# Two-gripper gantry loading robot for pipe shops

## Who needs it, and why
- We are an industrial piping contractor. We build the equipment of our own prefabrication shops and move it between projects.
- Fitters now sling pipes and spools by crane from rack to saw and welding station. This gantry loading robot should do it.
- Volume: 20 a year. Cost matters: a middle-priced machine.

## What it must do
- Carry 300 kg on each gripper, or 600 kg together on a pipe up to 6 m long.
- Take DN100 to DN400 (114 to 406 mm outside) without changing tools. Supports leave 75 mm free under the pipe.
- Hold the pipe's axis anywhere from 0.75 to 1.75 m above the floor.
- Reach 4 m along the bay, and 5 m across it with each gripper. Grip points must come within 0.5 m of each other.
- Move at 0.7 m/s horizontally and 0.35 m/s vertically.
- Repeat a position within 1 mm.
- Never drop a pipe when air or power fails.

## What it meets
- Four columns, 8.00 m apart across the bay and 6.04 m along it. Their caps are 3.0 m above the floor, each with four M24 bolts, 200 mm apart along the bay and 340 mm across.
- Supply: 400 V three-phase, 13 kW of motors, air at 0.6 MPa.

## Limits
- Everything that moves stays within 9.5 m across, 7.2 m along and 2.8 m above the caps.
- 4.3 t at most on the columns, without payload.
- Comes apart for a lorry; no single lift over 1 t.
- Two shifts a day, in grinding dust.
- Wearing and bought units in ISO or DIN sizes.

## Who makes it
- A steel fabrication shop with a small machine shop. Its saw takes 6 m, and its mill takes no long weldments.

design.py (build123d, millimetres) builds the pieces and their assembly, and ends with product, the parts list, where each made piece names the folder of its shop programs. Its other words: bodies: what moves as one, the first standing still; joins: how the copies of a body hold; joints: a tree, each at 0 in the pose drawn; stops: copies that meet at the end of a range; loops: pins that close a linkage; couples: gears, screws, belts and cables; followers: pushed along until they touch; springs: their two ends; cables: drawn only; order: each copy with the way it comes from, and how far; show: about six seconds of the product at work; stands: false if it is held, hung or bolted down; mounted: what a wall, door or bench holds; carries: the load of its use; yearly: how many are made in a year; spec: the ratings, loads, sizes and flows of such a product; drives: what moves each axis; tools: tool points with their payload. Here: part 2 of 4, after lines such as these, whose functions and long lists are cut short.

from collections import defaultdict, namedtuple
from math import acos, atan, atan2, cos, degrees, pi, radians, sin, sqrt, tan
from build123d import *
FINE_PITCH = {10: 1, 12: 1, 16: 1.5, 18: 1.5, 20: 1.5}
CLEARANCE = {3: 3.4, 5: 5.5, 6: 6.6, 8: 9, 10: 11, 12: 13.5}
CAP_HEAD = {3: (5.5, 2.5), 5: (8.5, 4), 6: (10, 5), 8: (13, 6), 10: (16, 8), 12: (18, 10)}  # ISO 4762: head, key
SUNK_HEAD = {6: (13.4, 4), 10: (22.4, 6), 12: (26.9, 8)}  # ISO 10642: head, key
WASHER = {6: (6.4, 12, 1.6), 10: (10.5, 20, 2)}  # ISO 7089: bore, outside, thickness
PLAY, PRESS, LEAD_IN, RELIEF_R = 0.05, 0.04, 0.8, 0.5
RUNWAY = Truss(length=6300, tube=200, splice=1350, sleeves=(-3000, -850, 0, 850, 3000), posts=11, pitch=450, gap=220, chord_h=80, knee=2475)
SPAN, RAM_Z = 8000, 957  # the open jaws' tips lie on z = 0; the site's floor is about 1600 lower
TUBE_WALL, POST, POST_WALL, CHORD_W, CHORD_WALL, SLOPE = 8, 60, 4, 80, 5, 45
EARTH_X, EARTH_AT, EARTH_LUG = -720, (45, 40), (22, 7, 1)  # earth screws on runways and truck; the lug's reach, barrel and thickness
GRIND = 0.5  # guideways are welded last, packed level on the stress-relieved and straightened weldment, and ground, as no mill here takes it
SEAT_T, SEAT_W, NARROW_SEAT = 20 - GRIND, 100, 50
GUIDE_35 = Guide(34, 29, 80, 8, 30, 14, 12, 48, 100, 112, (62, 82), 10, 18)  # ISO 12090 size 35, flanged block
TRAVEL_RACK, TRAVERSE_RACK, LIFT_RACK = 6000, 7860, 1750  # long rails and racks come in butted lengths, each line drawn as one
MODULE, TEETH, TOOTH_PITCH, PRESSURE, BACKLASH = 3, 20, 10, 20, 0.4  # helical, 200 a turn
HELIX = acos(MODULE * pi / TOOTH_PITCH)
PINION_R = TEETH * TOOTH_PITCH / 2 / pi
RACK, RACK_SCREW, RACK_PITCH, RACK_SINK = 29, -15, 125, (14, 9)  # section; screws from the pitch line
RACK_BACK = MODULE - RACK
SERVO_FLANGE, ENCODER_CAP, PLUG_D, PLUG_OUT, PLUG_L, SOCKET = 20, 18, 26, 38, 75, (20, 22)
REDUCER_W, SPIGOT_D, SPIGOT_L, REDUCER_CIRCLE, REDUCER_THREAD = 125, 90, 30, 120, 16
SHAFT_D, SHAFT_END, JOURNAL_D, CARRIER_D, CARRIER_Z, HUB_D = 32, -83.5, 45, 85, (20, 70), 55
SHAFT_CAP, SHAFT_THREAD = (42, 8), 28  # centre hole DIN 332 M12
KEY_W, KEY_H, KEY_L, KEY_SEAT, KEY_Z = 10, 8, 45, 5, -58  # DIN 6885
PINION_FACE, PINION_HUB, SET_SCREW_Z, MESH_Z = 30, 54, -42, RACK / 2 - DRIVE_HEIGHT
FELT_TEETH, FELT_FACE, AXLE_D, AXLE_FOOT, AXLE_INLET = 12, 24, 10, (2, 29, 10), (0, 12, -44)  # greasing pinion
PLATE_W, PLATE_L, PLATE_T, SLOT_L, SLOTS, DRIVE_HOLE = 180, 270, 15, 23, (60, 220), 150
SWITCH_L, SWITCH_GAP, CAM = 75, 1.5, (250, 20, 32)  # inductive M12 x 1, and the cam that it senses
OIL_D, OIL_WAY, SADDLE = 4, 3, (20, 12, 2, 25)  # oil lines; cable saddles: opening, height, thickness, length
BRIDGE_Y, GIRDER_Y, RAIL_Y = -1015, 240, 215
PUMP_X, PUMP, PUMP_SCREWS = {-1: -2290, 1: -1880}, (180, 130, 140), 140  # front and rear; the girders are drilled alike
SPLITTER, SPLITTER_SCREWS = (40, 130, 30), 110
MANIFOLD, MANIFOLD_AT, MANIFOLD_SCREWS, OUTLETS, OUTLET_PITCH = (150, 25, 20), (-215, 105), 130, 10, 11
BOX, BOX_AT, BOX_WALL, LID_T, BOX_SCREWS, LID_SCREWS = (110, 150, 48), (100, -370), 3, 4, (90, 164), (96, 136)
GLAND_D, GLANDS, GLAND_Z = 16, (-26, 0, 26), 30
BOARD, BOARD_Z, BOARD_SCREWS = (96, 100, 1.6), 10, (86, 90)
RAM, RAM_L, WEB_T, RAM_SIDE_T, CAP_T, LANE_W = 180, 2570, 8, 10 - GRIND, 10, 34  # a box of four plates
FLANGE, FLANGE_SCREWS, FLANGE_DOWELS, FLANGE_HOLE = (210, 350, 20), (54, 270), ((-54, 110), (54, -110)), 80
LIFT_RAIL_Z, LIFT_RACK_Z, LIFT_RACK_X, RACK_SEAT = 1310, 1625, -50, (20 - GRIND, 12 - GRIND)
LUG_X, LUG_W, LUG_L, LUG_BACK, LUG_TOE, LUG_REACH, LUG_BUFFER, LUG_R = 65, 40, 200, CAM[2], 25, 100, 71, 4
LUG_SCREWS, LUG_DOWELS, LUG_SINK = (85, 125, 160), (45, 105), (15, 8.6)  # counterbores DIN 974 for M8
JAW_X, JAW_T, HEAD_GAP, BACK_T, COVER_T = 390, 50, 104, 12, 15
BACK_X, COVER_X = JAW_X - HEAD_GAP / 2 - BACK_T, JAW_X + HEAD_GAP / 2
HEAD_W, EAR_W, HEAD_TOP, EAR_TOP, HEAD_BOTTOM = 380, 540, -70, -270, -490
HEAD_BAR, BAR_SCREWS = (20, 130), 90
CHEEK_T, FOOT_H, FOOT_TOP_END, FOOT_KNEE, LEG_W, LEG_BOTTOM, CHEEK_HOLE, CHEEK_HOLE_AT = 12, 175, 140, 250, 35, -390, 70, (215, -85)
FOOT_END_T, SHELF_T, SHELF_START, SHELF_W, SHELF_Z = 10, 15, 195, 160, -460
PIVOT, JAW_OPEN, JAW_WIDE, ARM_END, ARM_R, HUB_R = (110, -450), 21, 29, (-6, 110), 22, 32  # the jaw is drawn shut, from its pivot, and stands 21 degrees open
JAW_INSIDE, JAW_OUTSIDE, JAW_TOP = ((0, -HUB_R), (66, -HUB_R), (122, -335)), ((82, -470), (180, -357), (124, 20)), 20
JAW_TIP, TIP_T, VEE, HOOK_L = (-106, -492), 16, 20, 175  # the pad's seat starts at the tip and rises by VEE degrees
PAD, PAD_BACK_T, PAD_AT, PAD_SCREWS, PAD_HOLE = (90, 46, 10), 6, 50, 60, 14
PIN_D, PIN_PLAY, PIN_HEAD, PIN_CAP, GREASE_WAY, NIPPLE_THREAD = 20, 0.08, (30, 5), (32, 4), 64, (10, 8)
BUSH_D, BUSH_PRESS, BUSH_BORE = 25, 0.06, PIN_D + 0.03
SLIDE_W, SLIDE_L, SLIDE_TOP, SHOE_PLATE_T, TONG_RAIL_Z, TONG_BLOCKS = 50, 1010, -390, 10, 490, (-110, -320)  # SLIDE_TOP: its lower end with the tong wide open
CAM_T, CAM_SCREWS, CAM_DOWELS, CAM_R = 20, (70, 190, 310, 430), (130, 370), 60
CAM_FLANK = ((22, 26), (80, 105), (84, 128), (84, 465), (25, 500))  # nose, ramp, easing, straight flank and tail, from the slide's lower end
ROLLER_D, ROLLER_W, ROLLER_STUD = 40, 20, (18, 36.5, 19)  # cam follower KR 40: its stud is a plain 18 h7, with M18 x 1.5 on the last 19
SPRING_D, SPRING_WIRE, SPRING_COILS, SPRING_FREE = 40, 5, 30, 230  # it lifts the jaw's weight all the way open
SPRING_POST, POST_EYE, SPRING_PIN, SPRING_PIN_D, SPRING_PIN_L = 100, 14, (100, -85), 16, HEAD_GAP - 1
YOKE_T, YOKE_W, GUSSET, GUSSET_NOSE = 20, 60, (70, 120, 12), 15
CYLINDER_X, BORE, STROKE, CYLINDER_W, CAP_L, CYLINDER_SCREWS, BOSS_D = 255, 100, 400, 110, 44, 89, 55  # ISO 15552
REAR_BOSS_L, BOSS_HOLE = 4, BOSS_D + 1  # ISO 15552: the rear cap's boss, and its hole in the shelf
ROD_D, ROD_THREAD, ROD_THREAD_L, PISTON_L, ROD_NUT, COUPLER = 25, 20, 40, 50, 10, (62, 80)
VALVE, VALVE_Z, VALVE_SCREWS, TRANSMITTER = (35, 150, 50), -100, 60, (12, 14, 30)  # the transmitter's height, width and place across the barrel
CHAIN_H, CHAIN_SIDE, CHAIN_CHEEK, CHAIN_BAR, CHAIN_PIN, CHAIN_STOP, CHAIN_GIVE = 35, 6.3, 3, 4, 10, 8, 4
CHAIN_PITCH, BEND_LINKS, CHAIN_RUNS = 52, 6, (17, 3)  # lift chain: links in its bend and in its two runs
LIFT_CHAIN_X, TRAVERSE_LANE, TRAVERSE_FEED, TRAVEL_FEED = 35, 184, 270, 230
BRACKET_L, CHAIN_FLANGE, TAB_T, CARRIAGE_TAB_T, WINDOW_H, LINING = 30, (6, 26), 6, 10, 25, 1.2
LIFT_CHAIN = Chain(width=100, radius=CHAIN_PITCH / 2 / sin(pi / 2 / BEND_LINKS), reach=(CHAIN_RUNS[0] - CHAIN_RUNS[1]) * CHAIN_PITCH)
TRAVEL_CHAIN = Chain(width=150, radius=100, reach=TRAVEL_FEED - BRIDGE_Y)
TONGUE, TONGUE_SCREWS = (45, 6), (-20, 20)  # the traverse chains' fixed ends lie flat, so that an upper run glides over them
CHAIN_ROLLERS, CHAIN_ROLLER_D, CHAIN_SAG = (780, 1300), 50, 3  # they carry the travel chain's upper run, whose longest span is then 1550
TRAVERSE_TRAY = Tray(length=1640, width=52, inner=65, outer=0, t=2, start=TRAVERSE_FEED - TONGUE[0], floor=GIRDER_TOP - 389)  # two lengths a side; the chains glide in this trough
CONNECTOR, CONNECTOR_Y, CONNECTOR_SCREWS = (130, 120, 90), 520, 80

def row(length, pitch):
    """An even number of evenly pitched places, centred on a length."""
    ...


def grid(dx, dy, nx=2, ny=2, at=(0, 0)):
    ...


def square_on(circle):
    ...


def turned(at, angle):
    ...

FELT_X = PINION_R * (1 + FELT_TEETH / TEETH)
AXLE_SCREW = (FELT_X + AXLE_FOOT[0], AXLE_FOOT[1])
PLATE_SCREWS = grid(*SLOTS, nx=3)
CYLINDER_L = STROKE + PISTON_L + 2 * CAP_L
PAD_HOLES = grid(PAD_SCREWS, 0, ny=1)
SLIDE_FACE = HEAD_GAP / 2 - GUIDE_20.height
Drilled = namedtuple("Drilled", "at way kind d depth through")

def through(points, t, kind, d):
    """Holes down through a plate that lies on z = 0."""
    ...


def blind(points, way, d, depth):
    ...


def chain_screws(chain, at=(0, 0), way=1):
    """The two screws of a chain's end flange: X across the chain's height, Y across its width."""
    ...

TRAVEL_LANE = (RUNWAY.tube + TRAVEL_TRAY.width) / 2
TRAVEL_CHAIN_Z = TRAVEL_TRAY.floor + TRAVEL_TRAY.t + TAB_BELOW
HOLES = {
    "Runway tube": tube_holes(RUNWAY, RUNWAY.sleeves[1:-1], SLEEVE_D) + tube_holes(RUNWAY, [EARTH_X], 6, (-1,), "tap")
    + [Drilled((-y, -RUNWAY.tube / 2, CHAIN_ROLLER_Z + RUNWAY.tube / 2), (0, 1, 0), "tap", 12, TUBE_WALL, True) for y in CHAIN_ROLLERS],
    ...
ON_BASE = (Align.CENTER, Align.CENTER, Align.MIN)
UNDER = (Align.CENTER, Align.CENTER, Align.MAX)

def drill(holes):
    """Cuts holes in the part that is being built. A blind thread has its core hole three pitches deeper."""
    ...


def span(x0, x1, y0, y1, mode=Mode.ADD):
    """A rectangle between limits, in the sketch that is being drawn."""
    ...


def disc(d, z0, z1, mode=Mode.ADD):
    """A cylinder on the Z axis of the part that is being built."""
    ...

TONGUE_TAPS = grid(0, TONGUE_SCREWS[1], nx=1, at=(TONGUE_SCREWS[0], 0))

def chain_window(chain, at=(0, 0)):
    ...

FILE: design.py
def make_ram_rack_seat():
    """The rack's back is set flush with its ground edge; it ends behind the roots of the teeth."""
    with BuildPart() as bar:
        with Locations((0, RACK_BACK - RACK_SCREW)):
            Box(LIFT_RACK, *RACK_SEAT, align=(Align.CENTER, Align.MIN, Align.MIN))
        drill(HOLES["Ram rack seat"])
    return bar.part


def make_ram_flange():
    with BuildPart() as flange:
        with BuildSketch():
            RectangleRounded(*FLANGE[:2], 5)
            Circle(FLANGE_HOLE / 2, mode=Mode.SUBTRACT)
        extrude(amount=FLANGE[2])
        drill(HOLES["Ram flange"])
    return flange.part


def make_ram_cap():
    with BuildPart() as cap:
        with BuildSketch():
            Rectangle(RAM - 2 * RAM_SIDE_T, RAM - 2 * WEB_T)
            chain_window(LIFT_CHAIN, (LIFT_CHAIN_X, 0))
        extrude(amount=CAP_T)
        drill(HOLES["Ram cap"])
    return cap.part


def make_stop_lug():
    """Ends the ram's stroke, and carries the ram while its drive is off. The buffer sits on the face x = 0. The upper lug's back is the cam for the ram's way down, so screws and dowels lie flush in it."""
    with BuildPart() as lug:
        with BuildSketch(Plane.XZ) as outline:
            span(-LUG_TOE, LUG_L - LUG_TOE, 0, LUG_BACK)
            span(-LUG_TOE, 0, 0, LUG_REACH)
            fillet(outline.vertices().sort_by_distance((0, LUG_BACK, 0))[0], LUG_R)
        extrude(amount=LUG_W / 2, both=True)
        drill(HOLES["Stop lug"])
        with Locations(*[(x, 0, LUG_BACK) for x in LUG_SCREWS]):
            Cylinder(LUG_SINK[0] / 2, LUG_SINK[1], align=UNDER, mode=Mode.SUBTRACT)
    return lug.part


# ---------------------------------------------------------------- tong
FOOT_INSIDE = FLANGE[1] - 2 * CHEEK_T


def make_foot_cheek():
    back = -FLANGE[0] / 2
    with BuildPart() as cheek:
        with BuildSketch() as outline:
            Polygon((back, 0), (back, -FOOT_H), (BACK_X - LEG_W, -FOOT_H), (BACK_X - LEG_W, LEG_BOTTOM), (BACK_X, LEG_BOTTOM), (BACK_X, HEAD_TOP - 15), (FOOT_KNEE, 0), align=None)
            fillet(outline.vertices().sort_by_distance((BACK_X - LEG_W, -FOOT_H, 0))[0], 30)
            with Locations(CHEEK_HOLE_AT):
                Circle(CHEEK_HOLE / 2, mode=Mode.SUBTRACT)
        extrude(amount=CHEEK_T)
    return cheek.part


def make_foot_top():
    with BuildPart() as top:
        with BuildSketch():
            span(-FLANGE[0] / 2, FOOT_TOP_END, -FOOT_INSIDE / 2, FOOT_INSIDE / 2)
            Circle(FLANGE_HOLE / 2, mode=Mode.SUBTRACT)
        extrude(amount=FLANGE[2])
        drill(HOLES["Foot top"])
    return top.part


def make_foot_end():
    with BuildPart() as end:
        with BuildSketch():
            span(-FOOT_INSIDE / 2, FOOT_INSIDE / 2, -FOOT_H, -FLANGE[2])
        extrude(amount=FOOT_END_T)
        drill(HOLES["Foot end"])
    return end.part


def make_cylinder_shelf():
    with BuildPart() as shelf:
        with BuildSketch() as outline:
            span(SHELF_START, BACK_X, -SHELF_W / 2, SHELF_W / 2)
            fillet(outline.vertices().group_by(Axis.X)[0], 20)
            with Locations((CYLINDER_X, 0)):
                Circle(BOSS_HOLE / 2, mode=Mode.SUBTRACT)
        extrude(amount=SHELF_T)
        drill(HOLES["Cylinder shelf"])
    return shelf.part


def head_plate(t, holes):
    with BuildPart() as plate:
        with BuildSketch() as outline:
            span(-HEAD_W / 2, HEAD_W / 2, EAR_TOP, HEAD_TOP)
            span(-EAR_W / 2, EAR_W / 2, HEAD_BOTTOM, EAR_TOP)
            fillet(outline.vertices().group_by(Axis.Y)[0], 30)
        extrude(amount=t)
        drill(holes)
    return plate.part


def make_head_plate():
    return head_plate(BACK_T, HOLES["Head plate"])


def make_head_cover():
    return head_plate(COVER_T, HOLES["Head cover"])


def make_head_bar():
    with BuildPart() as bar:
        Box(HEAD_BAR[1], HEAD_BAR[0], HEAD_GAP, align=ON_BASE)
        drill(HOLES["Head bar"])
    return bar.part


def make_spring_pin():
    with BuildPart() as pin:
        disc(SPRING_PIN_D, 0, SPRING_PIN_L)
    return pin.part


def make_jaw():
    """Origin on the pivot, X outward, Y up. Shut, the two hooks form a vee under the pipe."""
    hook = [tuple(Vector(*JAW_TIP) + Vector(*turned(at, VEE)))[:2] for at in ((HOOK_L, 0), (0, 0), (0, -TIP_T))]
    with BuildPart() as jaw:
        with BuildSketch() as outline:
            Polygon(*JAW_INSIDE, *hook, *JAW_OUTSIDE, (0, JAW_TOP), align=None)
            for corner, radius in ((JAW_INSIDE[1], 20), (JAW_INSIDE[2], 25), (hook[0], 25), (hook[2], 8), (JAW_OUTSIDE[0], 80), (JAW_OUTSIDE[1], 80), (JAW_OUTSIDE[2], 10)):
                fillet(outline.vertices().sort_by_distance((*corner, 0))[0], radius)
            Circle(HUB_R)
            SlotCenterPoint(Vector(*ARM_END) / 2, ARM_END, 2 * ARM_R)
        extrude(amount=JAW_T)
        drill(HOLES["Jaw"])
    return jaw.part


def make_pad_back():
    with BuildPart() as back:
        Box(*PAD[:2], PAD_BACK_T, align=ON_BASE)
        with Locations((0, 0, PAD_BACK_T)), Locations(*PAD_HOLES):
            CounterSinkHole(CLEARANCE[6] / 2, SUNK_HEAD[6][0] / 2, counter_sink_angle=90)
    return back.part


def make_jaw_pad():
    """Rubber of 90 Shore A, bonded to its steel back; the screws' heads lie under its whole thickness. The presser wears one too."""
    with BuildPart() as pad:
        Box(*PAD, align=ON_BASE)
        with Locations(*PAD_HOLES):
            Hole(PAD_HOLE / 2)
    return pad.part


def make_presser_shoe():
    with BuildPart() as shoe:
        Box(*PAD[:2], SHOE_PLATE_T, align=ON_BASE)
        drill(HOLES["Presser shoe"])
    return shoe.part


def make_cam_plate():
    """Origin level with the slide's lower end, Y up; it lies with z = 0 on the slide bar."""
    with BuildPart() as cam:
        with BuildSketch() as outline:
            Polygon(*CAM_FLANK, *[(-y, z) for y, z in reversed(CAM_FLANK)], align=None)
            fillet(outline.vertices().filter_by(lambda v: CAM_FLANK[0][1] + 1 < v.Y < CAM_FLANK[3][1] - 1), CAM_R)
        extrude(amount=CAM_T)
        with Locations(*[(0, z, CAM_T) for z in CAM_SCREWS]):
            CounterSinkHole(CLEARANCE[10] / 2, SUNK_HEAD[10][0] / 2, counter_sink_angle=90)
        drill([h for h in HOLES["Cam plate"] if h.kind == "ream"])
    return cam.part


def make_slide_bar():
    """Origin at its lower end, on the face for the cam plate; Y up."""
    with BuildPart() as bar:
        Box(SLIDE_W, SLIDE_L, SLIDE_W, align=(Align.CENTER, Align.MIN, Align.MIN))
        drill(HOLES["Slide bar"])
    return bar.part


def make_yoke():
    with BuildPart() as yoke:
        with BuildSketch() as outline:
            span(CYLINDER_X - YOKE_W / 2, JAW_X + SLIDE_FACE, -YOKE_W / 2, YOKE_W / 2)
            fillet(outline.vertices().group_by(Axis.X)[0], 25)
        extrude(amount=YOKE_T)
        drill(HOLES["Yoke"])
    return yoke.part


def make_yoke_gusset():
    """Takes the moment of the cylinder's offset into the slide bar, and into the head at its other end; origin in the corner."""
    w, h, t = GUSSET
    with BuildPart() as gusset:
        with BuildSketch() as outline:
            Polygon((0, 0), (-w, 0), (-w, -GUSSET_NOSE), (-GUSSET_NOSE, -h), (0, -h), align=None)
            chamfer(outline.vertices().sort_by_distance((0, 0, 0))[0], t)
        extrude(amount=t)
    return gusset.part


PIVOT_BUSH_L = HEAD_GAP - 1
PIVOT_PIN_L, PIVOT_THREAD = BACK_T + HEAD_GAP + COVER_T, 20  # the cap seats on the pin, so the bush keeps its end play


def make_pivot_bush():
    """Stands out of the jaw on both sides, and so centres it in the head. The bore is reamed oversize, as it closes when the bush is pressed in."""
    with BuildPart() as bush:
        Cylinder((BUSH_D + BUSH_PRESS) / 2, PIVOT_BUSH_L)
        chamfer(bush.edges().filter_by(GeomType.CIRCLE), LEAD_IN)
        Hole(BUSH_BORE / 2)
    return bush.part


def relief(d, z):
    """Half-round run-out for the grinding wheel, beside a shoulder."""
    with Locations((0, 0, z)):
        Torus(d / 2, RELIEF_R, mode=Mode.SUBTRACT)


GREASE_HOLE = Drilled((PIN_D / 2, 0, PIN_HEAD[1] - GREASE_WAY + 2 * OIL_WAY), (-1, 0, 0), "drill", OIL_WAY, PIN_D / 2, True)


def make_pivot_pin():
    """Grease goes from a nipple in its head to the middle of the bush."""
    with BuildPart() as pin:
        disc(PIN_HEAD[0], 0, PIN_HEAD[1])
        disc(PIN_D - PIN_PLAY, -PIVOT_PIN_L, 0)
        relief(PIN_D - PIN_PLAY, -RELIEF_R)
        ends = pin.edges().filter_by(GeomType.CIRCLE).sort_by(Axis.Z)
        chamfer([ends[0], ends[-1]], LEAD_IN)
        drill(blind([(0, 0, -PIVOT_PIN_L)], (0, 0, 1), 8, PIVOT_THREAD) + [GREASE_HOLE])
        disc(NIPPLE_THREAD[0] - FINE_PITCH[NIPPLE_THREAD[0]], PIN_HEAD[1] - GREASE_WAY, PIN_HEAD[1], Mode.SUBTRACT)
        disc(NIPPLE_THREAD[0], PIN_HEAD[1] - NIPPLE_THREAD[1], PIN_HEAD[1], Mode.SUBTRACT)
    return pin.part


def make_pin_cap():
    with BuildPart() as cap:
        disc(PIN_CAP[0], 0, PIN_CAP[1])
        Hole(CLEARANCE[8] / 2)
    return cap.part


POST_AT = tuple(a + b for a, b in zip(PIVOT, turned((SPRING_POST, JAW_TOP + POST_EYE), JAW_OPEN)))
SPRING_WAY = (Vector(*SPRING_PIN) - Vector(*POST_AT)).normalized()
SPRING_L = round((Vector(*SPRING_PIN) - Vector(*POST_AT)).length + (SPRING_PIN_D + SPRING_WIRE) / 2, 1)


def make_jaw_spring():
    """Extension spring, hooked in the jaw's post and over the head's pin. It opens the jaw; without it the jaw stays shut."""
    with BuildPart() as spring:
        disc(SPRING_D, 0, SPRING_L)
        Hole(SPRING_D / 2 - SPRING_WIRE)
        with Locations((0, 0, SPRING_L - (SPRING_WIRE + SPRING_PIN_D) / 2)):
            Cylinder(SPRING_PIN_D / 2 + PLAY, SPRING_D, rotation=(90, 0, 0), mode=Mode.SUBTRACT)
    return spring.part


# ---------------------------------------------------------------- bought: guides, racks, drives
def rail_outline(g, play=0):
    w, h, waist = g.rail_w / 2 + play, g.rail_h, 0.12 * g.rail_w
    half = [(w, 0), (w, 0.3 * h), (w - waist, 0.42 * h), (w - waist, 0.58 * h), (w, 0.7 * h), (w, 0.9 * h + play), (w - 0.1 * h, h + play)]
    return half + [(-y, z) for y, z in reversed(half)]


def make_rail(g, length):
    with BuildPart() as rail:
        with BuildSketch(Plane.YZ):
            Polygon(*rail_outline(g), align=None)
        extrude(amount=length / 2, both=True)
        with Locations(*[(x, 0, g.rail_h) for x in row(length, g.pitch)]):
            CounterBoreHole(CLEARANCE[g.screw] / 2, g.sink_d / 2, g.sink_h, g.rail_h)
    return rail.part


def make_block(g, nipple=False):
    """Ball block with its two end caps and wipers; origin on the rail's seat."""
    body, gap = min(g.width, 2.1 * g.rail_w), 0.15 * g.height
    with BuildPart() as block:
        with BuildSketch(Plane.YZ):
            span(-body / 2, body / 2, gap, g.height)
            span(-g.width / 2, g.width / 2, g.height - g.depth, g.height)
        extrude(amount=0.36 * g.length, both=True)
        with BuildSketch(Plane.YZ):
            span(1 - body / 2, body / 2 - 1, gap, g.height - 1.5)
        extrude(amount=g.length / 2, both=True)
        with BuildSketch(Plane.YZ):
            Polygon(*rail_outline(g, PLAY), align=None)
        extrude(amount=g.length, both=True, mode=Mode.SUBTRACT)
        with Locations((0, 0, g.height)), GridLocations(*g.holes, 2, 2):
            Cylinder(g.thread / 2, g.depth, align=UNDER, mode=Mode.SUBTRACT)
        if nipple:
            with Locations(Location((g.length / 2, 0, g.height - 6), (0, 90, 0))):
                Cylinder(3, 10, align=ON_BASE)
    return block.part


TRANSVERSE = atan(tan(radians(PRESSURE)) / cos(HELIX))


def make_rack(length):
    """A line of helical rack: pitch line on the X axis, teeth toward +Y, a gap at each end."""
    lean, root = RACK / 2 * tan(HELIX), -1.25 * MODULE
    at_tip, at_root = (TOOTH_PITCH / 4 - y * tan(TRANSVERSE) for y in (MODULE, root))
    teeth = [(x - lean + dx, y) for x in range((length - TOOTH_PITCH) // 2, -length // 2, -TOOTH_PITCH) for dx, y in ((at_root, root), (at_tip, MODULE), (-at_tip, MODULE), (-at_root, root))]
    with BuildPart() as rack:
        with BuildSketch():
            Polygon((teeth[0][0], MODULE - RACK), *teeth, (teeth[-1][0], MODULE - RACK), align=None)
        extrude(amount=RACK / cos(HELIX), dir=(sin(HELIX), 0, cos(HELIX)), clean=False)
        sinks = [(d, z, x) for d, z in ((CLEARANCE[8], -1), (RACK_SINK[0], RACK - RACK_SINK[1])) for x in row(length, RACK_PITCH)]
        add([Solid.make_cylinder(d / 2, RACK + 2, Plane((x, RACK_SCREW, z))) for d, z, x in sinks], mode=Mode.SUBTRACT, clean=False)
    return rack.part


def helical_teeth(teeth, face, backlash, hand):
    """Involute teeth level with the rack, one of them on +X."""
    pitch_r = teeth * TOOTH_PITCH / 2 / pi
    base, twist = pitch_r * cos(TRANSVERSE), hand * degrees(face * tan(HELIX) / pitch_r)
    involute = lambda r: tan(a := acos(min(base / r, 1))) - a
    half = lambda r: degrees((TOOTH_PITCH / 2 - backlash) / 2 / pitch_r + involute(pitch_r) - involute(r))
    radii, bottom = (pitch_r - 1.25 * MODULE, base, pitch_r, pitch_r + MODULE), MESH_Z - face / 2
    with BuildSketch(Plane.XY.offset(bottom)) as section:
        with BuildLine():
            for k in range(teeth):
                rise, fall, next_rise = ([Vector(r, 0).rotate(Axis.Z, n * 360 / teeth - twist / 2 + s * half(r)) for r in radii] for n, s in ((k, -1), (k, 1), (k + 1, -1)))
                ThreePointArc(*rise[1:])
                Line(rise[-1], fall[-1])
                ThreePointArc(*fall[1:])
                Polyline(fall[1], fall[0], next_rise[0], next_rise[1])
        make_face()
    return Solid.extrude_linear_with_rotation(section.sketch.face(), (0, 0, bottom), (0, 0, face), twist)


def make_pinion():
    """Helical pinion with a keyway and a set screw's thread toward +X."""
    with BuildPart() as pinion:
        add(helical_teeth(TEETH, PINION_FACE, BACKLASH, 1))
        disc(PINION_HUB, MESH_Z + PINION_FACE / 2, -SPIGOT_L)
        disc(SHAFT_D, SHAFT_END - 1, 0, Mode.SUBTRACT)
        Box(SHAFT_D / 2 + KEY_H - KEY_SEAT + 0.3, KEY_W, 1 - SHAFT_END, align=(Align.MIN, Align.CENTER, Align.MAX), mode=Mode.SUBTRACT)
        drill([Drilled((PINION_HUB / 2, 0, SET_SCREW_Z), (-1, 0, 0), "tap", 8, 10, True)])
    return pinion.part


def make_felt_pinion():
    with BuildPart() as felt:
        add(helical_teeth(FELT_TEETH, FELT_FACE, 2 * BACKLASH, -1))
        disc(AXLE_D + 0.2, SHAFT_END, 0, Mode.SUBTRACT)
    return felt.part


def make_felt_axle():
    """Hollow stub axle on a foot, which is screwed under the drive plate. Oil comes in at its side and leaves inside the felt."""
    with BuildPart() as axle:
        with BuildSketch(Plane.XY.offset(-PLATE_T)):
            SlotCenterPoint(Vector(*AXLE_FOOT[:2]) / 2, AXLE_FOOT[:2], AXLE_D)
            with Locations(AXLE_FOOT[:2]):
                Circle(6.5)
                Circle(CLEARANCE[6] / 2, mode=Mode.SUBTRACT)
        extrude(amount=-AXLE_FOOT[2])
        disc(AXLE_D, MESH_Z - FELT_FACE / 2 - 3, -PLATE_T)
        for side in (-1, 1):
            disc(AXLE_D + 8, MESH_Z + side * (FELT_FACE / 2 + 0.2), MESH_Z + side * (FELT_FACE / 2 + 3))
        with Locations(Location(AXLE_INLET, (90, 0, 0))):
            Cylinder(4, AXLE_INLET[1], align=ON_BASE)
            Cylinder(OIL_WAY / 2, AXLE_INLET[1], align=ON_BASE, mode=Mode.SUBTRACT)
        disc(OIL_WAY, MESH_Z - OIL_WAY, AXLE_INLET[2] + OIL_WAY, Mode.SUBTRACT)
        with Locations((0, 0, MESH_Z)):
            Cylinder(1, 2 * AXLE_D, rotation=(0, 90, 0), mode=Mode.SUBTRACT)
    return axle.part


def make_key():
    with BuildPart() as key:
        with BuildSketch(Plane.YZ.offset(SHAFT_D / 2 - KEY_SEAT)):
            with Locations((0, KEY_Z)):
                SlotOverall(KEY_L, KEY_W, rotation=90)
        extrude(amount=KEY_H)
    return key.part


def square_flange(width, corner, z0, z1):
    with BuildPart() as flange:
        with Locations((0, 0, z0)):
            Box(width, width, z1 - z0, align=ON_BASE)
        chamfer(flange.edges().filter_by(Axis.Z), corner)
    return flange.part


ADAPTER_T, SPIGOT_H = 30, 3
COLLAR_D, COLLAR_Z, SLIT, CLAMP_AT, CLAMP_SEAT = 76, (8, 28), 2, (26, 18), 8  # clamping hub; heights down from the motor's face


def make_reducer(servo):
    top = servo.reducer_l
    with BuildPart() as case:
        disc(SPIGOT_D - PLAY, 0.5 - SPIGOT_L, 0)
        add(square_flange(REDUCER_W, 14, 0, 30))
        disc(REDUCER_W - 5, 30, 90)
        add(square_flange(REDUCER_W, 20, 90, top - ADAPTER_T))
        add(square_flange(servo.frame, 0.08 * servo.frame, top - ADAPTER_T, top))
        disc(JOURNAL_D + PLAY, -SPIGOT_L, CARRIER_Z[0], Mode.SUBTRACT)
        disc(CARRIER_D + 2, CARRIER_Z[0] - PLAY, CARRIER_Z[1] + PLAY, Mode.SUBTRACT)
        disc(HUB_D + PLAY, CARRIER_Z[1], top, Mode.SUBTRACT)
        disc(COLLAR_D + 4, top - COLLAR_Z[1] - 1, top, Mode.SUBTRACT)
        disc(servo.spigot + PLAY, top - SPIGOT_H - 1, top, Mode.SUBTRACT)
        with Locations(*[(0, s * CLAMP_AT[0], top - CLAMP_AT[1]) for s in (-1, 1)]):
            Cylinder(6, servo.frame, rotation=(0, 90, 0), mode=Mode.SUBTRACT)
        with Locations(*square_on(REDUCER_CIRCLE)):
            Cylinder(4, REDUCER_THREAD, align=ON_BASE, mode=Mode.SUBTRACT)
        with Locations(*[(x, y, top) for x, y in square_on(servo.circle)]):
            Cylinder(servo.screw / 2, ADAPTER_T - 5, align=UNDER, mode=Mode.SUBTRACT)
    return case.part


def make_reducer_output():
    with BuildPart() as shaft:
        disc(SHAFT_D - 0.02, SHAFT_END, -SPIGOT_L)
        chamfer(shaft.edges().sort_by(Axis.Z)[0], 1)
        disc(JOURNAL_D, -SPIGOT_L, CARRIER_Z[0])
        disc(CARRIER_D, *CARRIER_Z)
        add(make_key(), mode=Mode.SUBTRACT)
        disc(12, SHAFT_END, SHAFT_END + SHAFT_THREAD, Mode.SUBTRACT)
    return shaft.part


def make_reducer_input(servo):
    """Sun shaft with the clamping hub that grips the motor's shaft."""
    top, y, z = servo.reducer_l, CLAMP_AT[0], servo.reducer_l - CLAMP_AT[1]
    with BuildPart() as hub:
        disc(HUB_D, CARRIER_Z[1] + 0.5, top - COLLAR_Z[1])
        disc(COLLAR_D, top - COLLAR_Z[1], top - COLLAR_Z[0])
        disc(servo.shaft, top - servo.shaft_l - 1, top, Mode.SUBTRACT)
        with Locations((0, COLLAR_D / 2, top)):
            Box(SLIT, COLLAR_D, servo.shaft_l, align=UNDER, mode=Mode.SUBTRACT)
        drill([Drilled((x, y, z), (way, 0, 0), "drill", d, COLLAR_D, True) for x, way, d in ((0, -1, 6), (0, 1, CLEARANCE[6]), (CLAMP_SEAT + 1, 1, 11))])
    return hub.part


def plug_tip(servo):
    """Where the hybrid cable leaves a servo, from its flange."""
    return Vector(0, -servo.frame / 2 - PLUG_OUT, servo.length - 45 + PLUG_L)


def make_servo(servo):
    """Fluted octagonal frame, brake and encoder at the back, one angled plug and a capped service socket; origin on the flange's face."""
    tip, r = plug_tip(servo), servo.frame / 2
    with BuildPart() as case:
        add(square_flange(servo.frame, 0.08 * servo.frame, 0, SERVO_FLANGE))
        for z0, z1, flats in ((SERVO_FLANGE, servo.length - 70, r - 1), (servo.length - 70, servo.length - 66, r - 4), (servo.length - 66, servo.length, r - 1)):
            with BuildSketch(Plane.XY.offset(z0)):
                RegularPolygon(flats, 8, major_radius=False, rotation=22.5)
            extrude(amount=z1 - z0)
        chamfer(case.edges().group_by(Axis.Z)[-1], 5)
        with Locations((0, 0, SERVO_FLANGE)), PolarLocations(r + 8, 4, 45):
            Cylinder(16, servo.length, align=ON_BASE, mode=Mode.SUBTRACT)
        disc(r, servo.length, servo.length + ENCODER_CAP)
        with Locations((0, 0, servo.length)), PolarLocations(0.78 * r, 4):
            Cylinder(4.5, 3, align=ON_BASE)
        with Locations((0, -r / 5, servo.length + ENCODER_CAP)):
            Cylinder(SOCKET[0] / 2, SOCKET[1], align=ON_BASE)
        disc(servo.spigot, -SPIGOT_H, 0)
        with Locations((0, tip.Y - PLUG_D / 2 - 2, tip.Z - PLUG_L)):
            Box(PLUG_D + 4, PLUG_OUT + PLUG_D, PLUG_D + 4, align=(Align.CENTER, Align.MIN, Align.CENTER))
        with Locations(tip):
            Cylinder(PLUG_D / 2, PLUG_L, align=UNDER)
            Cylinder(SERVO_CABLE[0] / 2, PLUG_D, align=UNDER, mode=Mode.SUBTRACT)
        disc(servo.shaft + PLAY, -SPIGOT_H, servo.length - 20, Mode.SUBTRACT)
        disc(r + 1, 30 - PLAY, servo.length - 80 + PLAY, Mode.SUBTRACT)
        drill(through(square_on(servo.circle), SERVO_FLANGE, "drill", CLEARANCE[servo.screw]))
    return case.part


def make_rotor(servo):
    with BuildPart() as rotor:
        disc(servo.shaft, -servo.shaft_l, servo.length - 22)
        disc(servo.frame / 2, 30, servo.length - 80)
    return rotor.part


# ---------------------------------------------------------------- bought: chains, pneumatics, electrics
def cranked_link(length, eyes, pins):
    """Link of the lift chain along X: outer cheeks with eyes at x = 0, inner cheeks with pins at its length, two crossbars."""
    r, half = CHAIN_H / 2, LIFT_CHAIN.width / 2
    x0, x1 = (r + 1) * eyes, length - (r + 1) * pins
    with BuildPart() as link:
        for x, other, z, lug, mate in ((0, length, half - CHAIN_CHEEK, eyes, pins), (length, 0, half - CHAIN_SIDE, pins, eyes)):
            with BuildSketch(Plane.XY.offset(z)):
                span(x, other + (x - other) / length * CHAIN_STOP * mate, -r, r)
                if lug:
                    with Locations((x, 0)):
                        Circle(r)
                if mate:
                    with Locations((other, 0)):
                        Circle(r + 0.5, mode=Mode.SUBTRACT)
            extrude(amount=CHAIN_CHEEK)
        with BuildSketch(Plane.XY.offset(half - CHAIN_SIDE)):
            span(x0, x1, -r, r)
        extrude(amount=CHAIN_SIDE)
        with Locations(*grid(0, CHAIN_H - CHAIN_BAR, nx=1, at=((x0 + x1) / 2, 0))):
            Box(x1 - x0, CHAIN_BAR, half, align=ON_BASE)
        if eyes:
            Cylinder(CHAIN_PIN / 2 + 0.1, 2 * half, mode=Mode.SUBTRACT)
        if pins:
            with Locations((length, 0, half - CHAIN_SIDE)):
                Cylinder(CHAIN_PIN / 2, CHAIN_SIDE - 0.5, align=ON_BASE)
        mirror(about=Plane.XY)
    return link.part


def make_chain_link():
    return cranked_link(CHAIN_PITCH, True, True)


def chain_bracket(body, chain, x, sides):
    """The end of a chain, with a flange and two holes on one side of it or on both."""
    with BuildPart() as bracket:
        add(body)
        for side in sides:
            with Locations((x + CHAIN_FLANGE[0] / 2, side * (CHAIN_H + CHAIN_FLANGE[1]) / 2)):
                Box(*CHAIN_FLANGE, chain.width)
            drill([Drilled((x, y, z), (1, 0, 0), "drill", CLEARANCE[6], CHAIN_FLANGE[0], True) for y, z in chain_screws(chain, way=side)])
    return bracket.part


def make_fixed_bracket():
    return chain_bracket(cranked_link(BRACKET_L, False, True), LIFT_CHAIN, 0, [-1])


def make_moving_bracket():
    return chain_bracket(cranked_link(BRACKET_L, True, False), LIFT_CHAIN, BRACKET_L - CHAIN_FLANGE[0], [-1, 1])


def chain_socket(chain):
    with BuildPart() as socket:
        with BuildSketch(Plane.YZ):
            Rectangle(CHAIN_H, chain.width)
            RectangleRounded(CHAIN_H - 2 * CHAIN_BAR, chain.width - 2 * CHAIN_BAR, 3, mode=Mode.SUBTRACT)
        extrude(amount=BRACKET_L)
    return socket.part


def make_chain_end(chain):
    """Its clamp bar, which holds the cables, is not drawn"""
    return chain_bracket(chain_socket(chain), chain, 0, [1])


def make_fixed_end(chain):
    """Lies flat on the trough's floor; the cables are tied to the teeth of its tongue."""
    with BuildPart() as end:
        add(chain_socket(chain))
        with Locations((0, -CHAIN_H / 2, 0)):
            Box(*TONGUE, chain.width, align=(Align.MAX, Align.MIN, Align.CENTER))
        with Locations(*[(-TONGUE[0], 0, z) for z, _ in grid(chain.width / 4, 0, 3, 1)]):
            Box(16, CHAIN_H, 4, mode=Mode.SUBTRACT)
        drill([Drilled((x, -CHAIN_H / 2, z), (0, 1, 0), "tap", 5, TONGUE[1], True) for x, z in TONGUE_TAPS])
    return end.part


CHAIN_ROLLER_L, AXLE_HEX = TRAVEL_CHAIN.width + 2, 6


def make_chain_roller():
    with BuildPart() as roller:
        disc(CHAIN_ROLLER_D, AXLE_HEX + 0.5, AXLE_HEX + 0.5 + CHAIN_ROLLER_L)
        Hole(6 + PLAY)
    return roller.part


def make_roller_axle():
    """Origin on the runway's face."""
    with BuildPart() as axle:
        disc(12, -12, AXLE_HEX + CHAIN_ROLLER_L + 1)
        for z in (0, AXLE_HEX + CHAIN_ROLLER_L + 1):
            add(hexagon(18, z, z + AXLE_HEX))
    return axle.part


PORTS = (CAP_L / 2, CYLINDER_L - CAP_L / 2)
ROD_L = SLIDE_TOP + SLIDE_L - COUPLER[1] - ROD_NUT - (SHELF_Z + CYLINDER_L - CAP_L)

def make_cylinder():
    """Stands on its rear cap; ports and position transmitter toward -X."""
    with BuildPart() as case:
        for z in (0, CYLINDER_L - CAP_L):
            add(square_flange(CYLINDER_W, 4, z, z + CAP_L))
        with BuildSketch(Plane.XY.offset(CAP_L)):
            RectangleRounded(CYLINDER_W - 2, CYLINDER_W - 2, 10)
            with PolarLocations(CYLINDER_W / 2, 4), GridLocations(0, 60, 1, 2):
                Rectangle(10, 8, mode=Mode.SUBTRACT)
            with Locations((-CYLINDER_W / 2, TRANSMITTER[2])):
                Rectangle(*TRANSMITTER[:2])
        extrude(amount=CYLINDER_L - 2 * CAP_L)
        disc(BOSS_D, CYLINDER_L, CYLINDER_L + 30)
        disc(BOSS_D, -REAR_BOSS_L, 0)
        for z in PORTS:
            with Locations(Location((-CYLINDER_W / 2, 0, z), (0, -90, 0))):
                Cylinder(9, 20, align=ON_BASE)
        disc(BORE, CAP_L, CYLINDER_L - CAP_L, Mode.SUBTRACT)
        disc(ROD_D + PLAY, CAP_L, CYLINDER_L + 30, Mode.SUBTRACT)
        with GridLocations(CYLINDER_SCREWS, CYLINDER_SCREWS, 2, 2):
            Cylinder(5, 20, align=ON_BASE, mode=Mode.SUBTRACT)
    return case.part


def make_piston_rod():
    """Origin on the shoulder under its thread."""
    with BuildPart() as rod:
        disc(ROD_THREAD, 0, ROD_THREAD_L)
        disc(ROD_D, -ROD_L, 0)
        disc(BORE - PLAY, -ROD_L - PISTON_L, -ROD_L)
    return rod.part


def make_rod_coupler():
    """Lets the yoke stand 2 off the rod's axis and 4 degrees askew; its ball and thrust faces are not drawn"""
    d, length = COUPLER
    with BuildPart() as coupler:
        add(hexagon(32, 0, 24))
        disc(d, 24, length - 10)
        add(hexagon(32, length - 10, length))
        disc(ROD_THREAD, length, length + ROD_THREAD_L)
        disc(ROD_THREAD, 0, ROD_THREAD_L, Mode.SUBTRACT)
    return coupler.part


def make_roller_stud():
    """Origin on the jaw's face."""
    with BuildPart() as stud:
        disc(ROLLER_STUD[0], -ROLLER_STUD[1], 0)
        disc(30, 0, ROLLER_W + 2.5)
        with Locations((0, 0, 1)):
            Cylinder(ROLLER_D, ROLLER_W, align=ON_BASE, mode=Mode.SUBTRACT)
        disc(24, 1, ROLLER_W + 1)
        add(hexagon(8, ROLLER_W - 4, ROLLER_W + 3), mode=Mode.SUBTRACT)
    return stud.part


def make_cam_roller():
    with BuildPart() as roller:
        disc(ROLLER_D, 1 + PLAY, 1 + ROLLER_W - PLAY)
        Hole(12 + PLAY / 2)
    return roller.part


def make_spring_post():
    with BuildPart() as post:
        disc(8, -12, 0)
        add(hexagon(13, 0, 5))
        with BuildSketch(Plane.YZ):
            with Locations((0, POST_EYE - 1)):
                Circle(9)
                Circle(4, mode=Mode.SUBTRACT)
        extrude(amount=3, both=True)
    return post.part


def make_grease_nipple():
    with BuildPart() as nipple:
        disc(NIPPLE_THREAD[0], -5.5, 0)
        add(hexagon(11, 0, 4))
        disc(5, 4, 8)
        with Locations((0, 0, 9)):
            Sphere(3.25)
    return nipple.part


def make_valve():
    """5/3 valve with a coil at each end, and the pressure switch on its fourth port; its back lies on z = 0."""
    t, length, w = VALVE
    with BuildPart() as valve:
        Box(length - 60, w, t, align=ON_BASE)
        Box(length, w - 16, t - 6, align=ON_BASE)
        with Locations((0, 0, t)), GridLocations(24, 26, 2, 2):
            Cylinder(7, 12, align=ON_BASE)
        with Locations((12, 13, t + 12)):
            Cylinder(10, 30, align=ON_BASE)
        with GridLocations(VALVE_SCREWS, 0, 2, 1):
            Hole(CLEARANCE[5] / 2)
    return valve.part


def make_pump():
    """Reservoir, lid with motor and hand lever, and a back plate on y = 0; origin between its screws."""
    w, depth, h = PUMP
    with BuildPart() as pump:
        with Locations((0, 0, -h + 25)):
            Box(w, 4, h, align=(Align.CENTER, Align.MAX, Align.MIN))
        with BuildSketch(Plane.XY.offset(-22)):
            with Locations((0, -depth / 2 - 2)):
                RectangleRounded(w - 10, depth - 2, 10)
        extrude(amount=22 - h)
        with Locations((0, 0, -22)):
            Box(w + 6, depth + 6, 10, align=(Align.CENTER, Align.MAX, Align.MIN))
        with Locations((0, -depth / 2 + 10, -12)):
            Box(80, 80, 65, align=ON_BASE)
        with Locations((-w / 2 + 40, -depth + 15, -12)):
            Cylinder(9, 110, align=ON_BASE)
        with Locations((w / 2 - 40, -depth + 18, -12)):
            Cylinder(18, 25, align=ON_BASE)
        drill([Drilled((s * PUMP_SCREWS / 2, -4, 0), (0, 1, 0), "drill", CLEARANCE[8], 4, True) for s in (-1, 1)])
    return pump.part


def make_buffer(b):
    """Barrel-shaped elastomer damper; its hollow is not drawn"""
    with BuildPart() as buffer:
        with BuildSketch(Plane.XZ):
            with BuildLine():
                Polyline((0.37 * b.d, b.length), (0, b.length), (0, 0), (0.37 * b.d, 0))
                ThreePointArc((0.37 * b.d, 0), (b.d / 2, b.length / 2), (0.37 * b.d, b.length))
            make_face()
        revolve(axis=Axis.Z)
        disc(b.stud, -b.stud_l, 0)
    return buffer.part


def make_manifold():
    """A metering valve to each outlet; its back lies on z = 0, its inlet is at the +X end."""
    with BuildPart() as manifold:
        Box(*MANIFOLD, align=ON_BASE)
        with Locations((0, 0, MANIFOLD[2])), GridLocations(OUTLET_PITCH, 0, OUTLETS, 1):
            Cylinder(4, 6, align=ON_BASE)
        with GridLocations(MANIFOLD_SCREWS, 0, 2, 1):
            Hole(CLEARANCE[5] / 2)
    return manifold.part


def make_saddle():
    """Its base is welded on; its strap holds the cables and hoses, which pass along X."""
    w, h, t, length = SADDLE
    with BuildPart() as saddle:
        with BuildSketch(Plane.YZ) as section:
            span(-w / 2 - t, w / 2 + t, 0, h + 2 * t)
            span(-w / 2, w / 2, t, h + t, Mode.SUBTRACT)
            fillet(section.vertices().filter_by(lambda v: v.Y > h), t)
        extrude(amount=length / 2, both=True)
    return saddle.part


def make_grommet(hole, wall):
    """Lines a cable hole; origin in the middle of the wall."""
    with BuildPart() as grommet:
        Cylinder(hole / 2 + 2, wall + 6)
        fillet(grommet.edges().filter_by(GeomType.CIRCLE), 1.5)
        Cylinder(hole, wall, mode=Mode.SUBTRACT)
        Cylinder(hole / 2, wall)
        Hole(hole / 2 - 5)
    return grommet.part


def make_edge_guard(chain, t):
    """Lines the window of a chain's tab, which lies behind x = 0."""
    with BuildPart() as guard:
        for x, length, grow, mode in ((-t, t, 0, Mode.ADD), (-t - 1, 1, 0.8, Mode.ADD), (0, 1, 0.8, Mode.ADD), (-t - 1, t + 2, -LINING, Mode.SUBTRACT)):
            with BuildSketch(Plane.YZ.offset(x)):
                RectangleRounded(WINDOW_H + 2 * grow, chain.width - 2 * TAB_T + 2 * grow, 3 + grow)
            extrude(amount=length, mode=mode)
    return guard.part


def make_switch():
    """Origin on the sensing face."""
    with BuildPart() as switch:
        disc(12, 0, SWITCH_L - 10)
        disc(9, SWITCH_L - 10, SWITCH_L)
    return switch.part


def make_splitter():
    with BuildPart() as splitter:
        Box(*SPLITTER, align=ON_BASE)
        with Locations((0, 0, SPLITTER[2])), GridLocations(0, 18, 1, 5):
            Cylinder(7, 12, align=ON_BASE)
        with GridLocations(0, SPLITTER_SCREWS, 1, 2):
            Hole(CLEARANCE[5] / 2)
    return splitter.part


def make_connector():
    with BuildPart() as housing:
        Box(*CONNECTOR, align=ON_BASE)
        with Locations((0, 0, CONNECTOR[2])):
            Box(CONNECTOR[0] - 20, CONNECTOR[1] - 50, 25, align=ON_BASE)
        with GridLocations(CONNECTOR_SCREWS, 0, 2, 1):
            Cylinder(3, 14, align=ON_BASE, mode=Mode.SUBTRACT)
    return housing.part


def make_enclosure():
    """Its feet lie outside the gasket."""
    w, length, h = BOX
    with BuildPart() as box:
        with BuildSketch():
            RectangleRounded(w, length, 7)
        extrude(amount=h)
        with BuildSketch():
            RectangleRounded(w, BOX_SCREWS[1] + 14, 7)
        extrude(amount=BOX_WALL)
        with BuildSketch(Plane.XY.offset(BOX_WALL)):
            RectangleRounded(w - 2 * BOX_WALL, length - 2 * BOX_WALL, 4)
            with GridLocations(*LID_SCREWS, 2, 2):
                Circle(6.5, mode=Mode.SUBTRACT)
        extrude(amount=h, mode=Mode.SUBTRACT)
        with GridLocations(*BOARD_SCREWS, 2, 2):
            Cylinder(3.5, BOARD_Z, align=ON_BASE)
        with Locations((0, 0, BOARD_Z)), GridLocations(*BOARD_SCREWS, 2, 2):
            Cylinder(1.5, 8, align=UNDER, mode=Mode.SUBTRACT)
        with Locations((0, 0, h)), GridLocations(*LID_SCREWS, 2, 2):
            Cylinder(2.5, 12, align=UNDER, mode=Mode.SUBTRACT)
        drill(through(grid(*BOX_SCREWS), BOX_WALL, "drill", CLEARANCE[5]))
        drill([Drilled((x, length / 2, GLAND_Z), (0, -1, 0), "fine", GLAND_D, BOX_WALL, True) for x in GLANDS])
    return box.part


def make_enclosure_lid():
    with BuildPart() as lid:
        with BuildSketch():
            RectangleRounded(*BOX[:2], 7)
        extrude(amount=LID_T)
        with GridLocations(*LID_SCREWS, 2, 2):
            Hole(CLEARANCE[5] / 2)
    return lid.part


# ---------------------------------------------------------------- bought: fasteners
def hexagon(flats, z0, z1):
    with BuildPart() as prism:
        with BuildSketch(Plane.XY.offset(z0)):
            RegularPolygon(flats / 2, 6, major_radius=False)
        extrude(amount=z1 - z0)
    return prism.part


def make_gland(d, flats, bore):
    with BuildPart() as gland:
        disc(d, -8, 0)
        add(hexagon(flats, 0, 3.5))
        disc(d - 0.8, 3.5, 5.5)
        disc(flats + 2.2, 5.5, 25)
        chamfer(gland.edges().sort_by(Axis.Z)[-1], 3)
        Hole(bore / 2)
    return gland.part


def make_earth_lug():
    reach, barrel, t = EARTH_LUG
    with BuildPart() as lug:
        with BuildSketch():
            Circle(WASHER[6][1] / 2)
            span(0, reach - 8, -barrel / 2, barrel / 2)
            Circle(WASHER[6][0] / 2, mode=Mode.SUBTRACT)
        extrude(amount=t)
        with Locations((reach - 6, 0, barrel / 2 + 0.2)):
            Cylinder(barrel / 2, 12, rotation=(0, 90, 0))
    return lug.part


def make_countersunk_screw(d, length):
    head, key = SUNK_HEAD[d]
    with BuildPart() as screw:
        Cone(d / 2, head / 2, (head - d) / 2, align=UNDER)
        disc(d, -length, 0)
        add(hexagon(key, -0.36 * d, 0), mode=Mode.SUBTRACT)
    return screw.part


def make_screw(d, length):
    head, key = CAP_HEAD[d]
    with BuildPart() as screw:
        disc(head, 0, d)
        disc(d, -length, 0)
        add(hexagon(key, 0.45 * d, d), mode=Mode.SUBTRACT)
    return screw.part


def make_jack_screw(length):
    with BuildPart() as screw:
        add(hexagon(18, 0, 7.5))
        disc(12, -length, 0)
    return screw.part


def make_set_screw():
    with BuildPart() as screw:
        disc(8, -8, 0)
        add(hexagon(4, -3.9, 0), mode=Mode.SUBTRACT)
    return screw.part


def make_nut(d, flats, height):
    with BuildPart() as nut:
        add(hexagon(flats, 0, height))
        Hole(d / 2)
    return nut.part


def make_washer(d):
    bore, outside, t = WASHER[d]
    with BuildPart() as washer:
        disc(outside, 0, t)
        Hole(bore / 2)
    return washer.part


def make_dowel(length):
    with BuildPart() as dowel:
        disc(10, 0, length)
        chamfer(dowel.edges().filter_by(GeomType.CIRCLE), 1)
    return dowel.part


# ---------------------------------------------------------------- assembly: every copy's place, body, joins and step
PLACES, BODIES = defaultdict(list), defaultdict(list, frame=[])
JOINS, ORDER, JOINTS, COUPLES, FOLLOWERS, SPRINGS, LOOPS, STOPS, DRIVES, TOOLS, CABLES = ([] for _ in range(11))
CHAINS, FELTS = {}, {}
UP, DOWN, WORLD = (0, 0, 1), (0, 0, -1), Location()


def plane(origin, x, z):
    return Plane(origin, x, z).location


def across(x):
    """For a plate that stands square to X: its own X runs along Y, its own Y up."""
    return plane((x, 0, 0), (0, 1, 0), (1, 0, 0))


def facing(y):
    """For a plate that stands square to Y and reaches forward from y: its own Y is up."""
    return plane((0, y, 0), (1, 0, 0), (0, -1, 0))


def point(frame, *at):
    return [round(v, 3) for v in (frame * Pos(*at)).position]


def toward(frame, way):
    return [round(v, 6) for v in (frame * Pos(way)).position - frame.position]


def put(piece, place, body):
    PLACES[piece].append(place)
    BODIES[body].append(name := f"{piece}-{len(PLACES[piece])}")
    return name


def step(steps, names, frame=WORLD, way=UP, travel=100):
    steps.append({"put": list(names), "from": toward(frame, way), "travel": travel})


def fit(steps, piece, places, body, way=UP, travel=100, **joins):
    """Puts copies on in one step; way is in the first copy's own axes. weld=[...], press=[...] name what they are joined to."""
    places = places if isinstance(places, list) else [places]
    names = [put(piece, place, body) for place in places]
    step(steps, names, places[0], way, travel)
    JOINS.extend([name, other, kind] for kind, others in joins.items() for name in names for other in others)
    return names if len(names) > 1 else names[0]


def screws(steps, d, length, frame, points, z, body):
    """Cap screws along the frame's -Z, their heads bearing at z. All screws and nuts are set with thread locker."""
    return fit(steps, f"Screw M{d}x{length}", [frame * Pos(x, y, z) for x, y in points], body, UP, length + 5)


def fit_earth(frame, body):
    """A ring terminal on bare metal. Returns the corners by which its wire leaves."""
    fit(ORDER, "Earth lug", frame, body, UP, 15)
    fit(ORDER, "Washer M6", frame * Pos(0, 0, EARTH_LUG[2]), body, UP, 15)
    screws(ORDER, 6, 10, frame, [(0, 0)], EARTH_LUG[2] + WASHER[6][2], body)
    return on(body, frame, *[(EARTH_LUG[0] + x, 0, EARTH_LUG[1] / 2) for x in (35, 0)])


def group(name):
    ORDER.append({"group": name, "steps": (steps := [])})
    return steps


def joint(name, kind, on, moves, frame, axis, limits=None, **more):
    JOINTS.append({"name": name, "type": kind, "on": on, "moves": moves, "at": point(frame, 0, 0, 0), "axis": toward(frame, axis)} | ({"range": limits} if limits else {}) | more)


def weld_truss(steps, name, truss, frame, body):
    """Top tube, lifting sleeves, posts, chord and diagonals. Returns the tube's lengths and the posts, in order along X."""
    axis, chord_z = frame * Pos(0, 0, -truss.tube / 2), -truss.tube - truss.gap - truss.chord_h / 2
    middle = fit(steps, f"{name} tube", axis, body)
    ends = [fit(steps, f"{name} end tube", axis * Rot(0, turn, 0) * Pos(truss.splice, 0, 0), body, (1, 0, 0), weld=[middle]) for turn in (180, 0)]
    tube_at = lambda x: middle if abs(x) <= truss.splice else ends[x > 0]
    sleeves = fit(steps, f"{name} sleeve", [axis * Pos(x, 0, 0) * Rot(90, 0, 0) for x in truss.sleeves], body, UP, truss.tube + 10)
    JOINS.extend([sleeve, tube_at(x), "weld"] for sleeve, x in zip(sleeves, truss.sleeves))
    stations = [x for x, _ in grid(truss.pitch, 0, truss.posts, 1)]
    posts = fit(steps, f"{name} post", [frame * Pos(x, 0, -truss.tube) * Rot(0, 90, 0) for x in stations], body, (1, 0, 0))
    if truss is RUNWAY:
        chords = 2 * [fit(steps, "Runway chord", frame * Pos(0, 0, chord_z), body, DOWN)]
    else:
        chords = [fit(steps, "Girder chord", frame * Pos(0, 0, chord_z) * Rot(0, 0, turn), body, DOWN) for turn in (180, 0)]
        JOINS.append([*chords, "weld"])
    JOINS.extend([post, other, "weld"] for post, x in zip(posts, stations) for other in (tube_at(x), chords[x > 0]))
    for turn, end, chord in zip((180, 0), ends, chords):
        fit(steps, f"{name} diagonal", frame * Rot(0, 0, turn) * Pos(truss.knee, 0, chord_z) * Rot(0, -SLOPE, 0), body, (0, 1, 0), weld=[end, chord])
    return [ends[0], middle, ends[1]], posts


def weld_seat(steps, halves, track, tubes, body, strip=None, length=0):
    """halves: piece and turn of each, and tubes: the three lengths, both in order along the track's X."""
    for (piece, turn), end, way in zip(halves, tubes[::2], (-1, 1)):
        bar = fit(steps, piece, track * Location((0, 0, -SEAT_T), (0, 0, turn)), body, weld=[end, tubes[1]])
        if strip:
            fit(steps, strip, track * Pos(way * length / 4, GUIDE_35.rail_w / 2, GRIND), body, weld=[bar])


def lay_rail(steps, piece, g, length, track, body):
    rail = fit(steps, piece, track, body)
    screws(steps, g.screw, g.screw_l, track, [(x, 0) for x in row(length, g.pitch)], g.rail_h - g.sink_h, body)
    return rail


def lay_rack(steps, piece, length, frame, body):
    rack = fit(steps, piece, frame, body)
    screws(steps, 8, 30, frame, [(x, RACK_SCREW) for x in row(length, RACK_PITCH)], RACK - RACK_SINK[1], body)
    return rack


def slide_on(steps, piece, track, length, stations, body):
    """Blocks go on from the rail's +X end, the farthest first."""
    for x in sorted(stations):
        fit(steps, piece, track * Pos(x, 0, 0), body, (1, 0, 0), length / 2 - x + 80)


def jack(steps, frame, stations, wall, length, body):
    """Jack screws with lock nuts, which push a drive plate toward the rack."""
    axes = [frame * plane((x, 0, -PLATE_T / 2), (1, 0, 0), (0, 1, 0)) for x in stations]
    for axis in axes:
        bench = group(name := f"jack {len(PLACES['Nut M12']) + 1}")
        fit(bench, f"Jack screw M12x{length}", axis * Pos(0, 0, PLATE_L / 2 + length), body)
        fit(bench, "Nut M12", axis * Pos(0, 0, wall), body, DOWN, wall - PLATE_L / 2 + 15)
        step(steps, ["@" + name], axis, UP, wall - PLATE_L / 2 + 5)


def mesh_turn(frame, rack):
    """The turn that brings a tooth of a drive's pinion into a gap of its rack."""
    piece, number = rack.rsplit("-", 1)
    length = {"Travel rack": TRAVEL_RACK, "Traverse rack": TRAVERSE_RACK, "Lift rack": LIFT_RACK}[piece]
    mesh = (PLACES[piece][int(number) - 1].inverse() * frame * Pos(0, 0, MESH_Z)).position
    from_end = round(length / 2 + mesh.X + (RACK / 2 - mesh.Z) * tan(HELIX), 2)
    return -degrees(from_end % TOOTH_PITCH / PINION_R)


def fit_drive(kind, name, servo, ratio, frame, body, axis, sense, rack, access):
    """Reducer and pinion go on their plate on the bench, are set down beside the rack and pushed into mesh; then the servo. access: the way to the hub's screw."""
    hub, turn = frame * Rot(0, 0, 90 - 90 * access), mesh_turn(frame, rack)
    shaft = frame * Rot(0, 0, turn)
    bench, pinion_body, rotor_body = group(name + " drive"), name + " pinion", name + " rotor"
    reducer = [put(f"{kind} reducer", frame, body), put(f"{kind} reducer output", shaft, pinion_body), put(f"{kind} reducer input", hub, rotor_body)]
    step(bench, reducer)
    fit(bench, "Drive plate", frame * Pos(0, 0, -PLATE_T), body, DOWN)
    screws(bench, 8, 30, frame * Rot(180, 0, 0), square_on(REDUCER_CIRCLE), PLATE_T, body)
    fit(bench, "Key", shaft, pinion_body, (1, 0, 0), 20)
    pinion = fit(bench, "Pinion", shaft, pinion_body, DOWN, 70)
    fit(bench, "Set screw M8x8", shaft * plane((SHAFT_D / 2 - KEY_SEAT + KEY_H + 8, 0, SET_SCREW_Z), (0, 1, 0), (1, 0, 0)), pinion_body, UP, 15)
    fit(bench, "Shaft cap", cap := frame * Pos(0, 0, SHAFT_END) * Rot(180, 0, 0), pinion_body, UP, 15)
    fit(bench, "Countersunk screw M12x25", cap * Pos(0, 0, SHAFT_CAP[1]), pinion_body, UP, 30)
    axle = frame * Pos(FELT_X, 0, 0)
    greaser = [put("Felt pinion", axle * Rot(0, 0, (180 - turn * TEETH) / FELT_TEETH), name + " greaser"), put("Felt axle", axle, body)]
    step(bench, greaser, frame, (1, 0, 0), 90)
    FELTS[name] = on(body, axle * Pos(AXLE_INLET), (0, 25, 0), (0, 0, 0))
    screws(bench, 6, 20, frame * Rot(180, 0, 0), [(AXLE_SCREW[0], -AXLE_SCREW[1])], PLATE_T + AXLE_FOOT[2], body)
    ORDER.append({"put": [f"@{name} drive"], "path": [toward(frame, (0, 7, 0)), toward(frame, (0, 0, 120))]})
    fit(ORDER, "Washer M10", [frame * Pos(x, y, 0) for x, y in PLATE_SCREWS], body, UP, servo.reducer_l + 50)
    fit(ORDER, "Screw M10x35", [frame * Pos(x, y, WASHER[10][2]) for x, y in PLATE_SCREWS], body, UP, servo.reducer_l + 50)
    flange = frame * Pos(0, 0, servo.reducer_l)
    motor = [put(f"{kind} servo", flange, body), put(f"{kind} rotor", flange, rotor_body)]
    step(ORDER, motor, frame)
    screws(ORDER, servo.screw, 40 if servo.screw == 12 else 35, flange, square_on(servo.circle), SERVO_FLANGE, body)
    fit(ORDER, "Screw M6x25", hub * across(CLAMP_SEAT) * Pos(CLAMP_AT[0], servo.reducer_l - CLAMP_AT[1]), rotor_body, UP, servo.frame / 2 + 25)
    JOINS.append([reducer[2], motor[1], "clamp"])
    joint(pinion_body, "hinge", body, pinion_body, frame, UP)
    joint(rotor_body, "hinge", body, rotor_body, frame, UP)
    COUPLES.append({"follows": pinion_body, "drive": axis, "ratio": sense * 360 / TEETH / TOOTH_PITCH, "between": [pinion, rack], "unit": True})
    joint(name + " greaser", "hinge", body, name + " greaser", axle, UP)
    COUPLES.append({"follows": name + " greaser", "drive": pinion_body, "ratio": -TEETH / FELT_TEETH, "between": [greaser[0], pinion]})
    COUPLES.append({"follows": rotor_body, "drive": pinion_body, "ratio": ratio, "between": [reducer[2], reducer[1]], "unit": True})
    return motor, flange * Pos(plug_tip(servo))


def fit_switch(face, wall, body, piece="Limit switch"):
    """A switch screwed in to its gap, and locked by a nut at wall from its face."""
    fit(ORDER, piece, face, body, UP, wall + 5)
    fit(ORDER, "Nut M12x1", face * Pos(0, 0, wall), body, UP, SWITCH_L)
    return face * Pos(0, 0, SWITCH_L)


def fit_chain_end(kind, guard, chain, place, body, travel):
    fit(ORDER, guard, place, body, (1, 0, 0), 20)
    fit(ORDER, f"{kind} chain end", place, body, (1, 0, 0), travel)
    screws(ORDER, 6, 12, place * across(0), chain_screws(chain), CHAIN_FLANGE[0], body)


def fit_chain(axis, chain, frame, bodies, lower_run, bend_on):
    """Screws on both ends of a closed chain, and lays its sleeves between them."""
    start, r = frame * Rot(90, 0, 0), chain.radius
    end = start * Pos(chain.reach, 2 * r) * Rot(0, 0, 180)
    if chain is TRAVEL_CHAIN:
        for body, place, travel in zip(bodies, (start, end * Rot(0, 0, 180)), (120, 300)):
            fit_chain_end("Travel", "Travel edge guard", chain, place, body, travel)
    else:
        fit(ORDER, "Traverse fixed end", start, bodies[0], (0, 1, 0), TRAVERSE_TRAY.inner)
        screws(ORDER, 5, 8, frame * Rot(180, 0, 0), TONGUE_TAPS, CHAIN_H / 2 + TRAVERSE_TRAY.t, bodies[0])
        fit_chain_end("Traverse", "Carriage edge guard", chain, end * Rot(0, 180, 0), bodies[1], 300)
    bend = [(bend_on, start * Pos(lower_run, r) * Rot(0, 0, turn) * Pos(0, -r)) for turn in (0, 90, 180)]
    CHAINS[axis] = [(bodies[0], start * Pos(BRACKET_L, 0)), *bend, (bodies[1], end * Pos(-BRACKET_L, 0))]
    for lane, _ in grid(CHAIN_H, 0, chain.width // CHAIN_H, 1):
        cable(SLEEVE, in_chain(axis, lane))


def pin_turns(lift):
    """The turn at each pin of a lift chain. Its bend rolls on by half the ram's way."""
    passed = lambda k: min(max(k - CHAIN_RUNS[0] - lift / 2 / CHAIN_PITCH, 0), BEND_LINKS) * 180 / BEND_LINKS
    return [passed(k + 0.5) - passed(k - 0.5) for k in range(sum(CHAIN_RUNS) + BEND_LINKS + 1)]


def fit_lift_chain(axis, frame, bodies):
    """Every link is a body on its pins; the moving bracket's screws close the loop."""
    parts = [(bodies[0], start := frame * Rot(90, 0, 0))]
    for k, turn in enumerate(pin_turns(0), 1):
        name, pin = f"{axis} chain {k}", parts[-1][1] * Pos(CHAIN_PITCH if k > 1 else BRACKET_L, 0)
        joint(name, "hinge", parts[-1][0], name, pin, UP, [-turn - CHAIN_GIVE, 180 / BEND_LINKS + CHAIN_GIVE - turn], limp=True)
        parts.append((name, pin * Rot(0, 0, turn)))
    for piece, (body, place) in zip(["Fixed bracket", *(len(parts) - 2) * ["Chain link"], "Moving bracket"], parts):
        ORDER.append({"put": [put(piece, place, body)], "in_place": "threaded"})  # the chain comes snapped together and is laid in whole
    holes, flange = chain_screws(LIFT_CHAIN, way=-1) + chain_screws(LIFT_CHAIN), parts[-1][1] * plane((BRACKET_L, 0, 0), (0, 1, 0), (-1, 0, 0))
    screws(ORDER, 6, 16, start * across(0), holes[:2], CHAIN_FLANGE[0], bodies[0])
    screws(ORDER, 6, 16, flange, holes, CHAIN_FLANGE[0], bodies[1])
    LOOPS.extend({"between": [name, bodies[1]], "at": point(flange, *hole, CHAIN_FLANGE[0] / 2), "axis": toward(flange, UP)} for hole in holes[::3])
    CHAINS[axis] = [parts[0], *[(body, place * Pos(CHAIN_PITCH / 2, 0)) for body, place in parts[1:]]]


def thrust(torque, ratio):
    """Newtons at the rack for a motor's torque, through a reducer and a mesh that pass 94%."""
    return round(torque * ratio * 0.94 / PINION_R * 1000, -1)


SIDES = {-1: "left", 1: "right"}
BRIDGE = Pos(0, BRIDGE_Y, 0)
TRAVEL_CHAIN_AT = Location((-SPAN / 2 - TRAVEL_LANE, TRAVEL_FEED, TRAVEL_CHAIN_Z), (0, 0, -90))
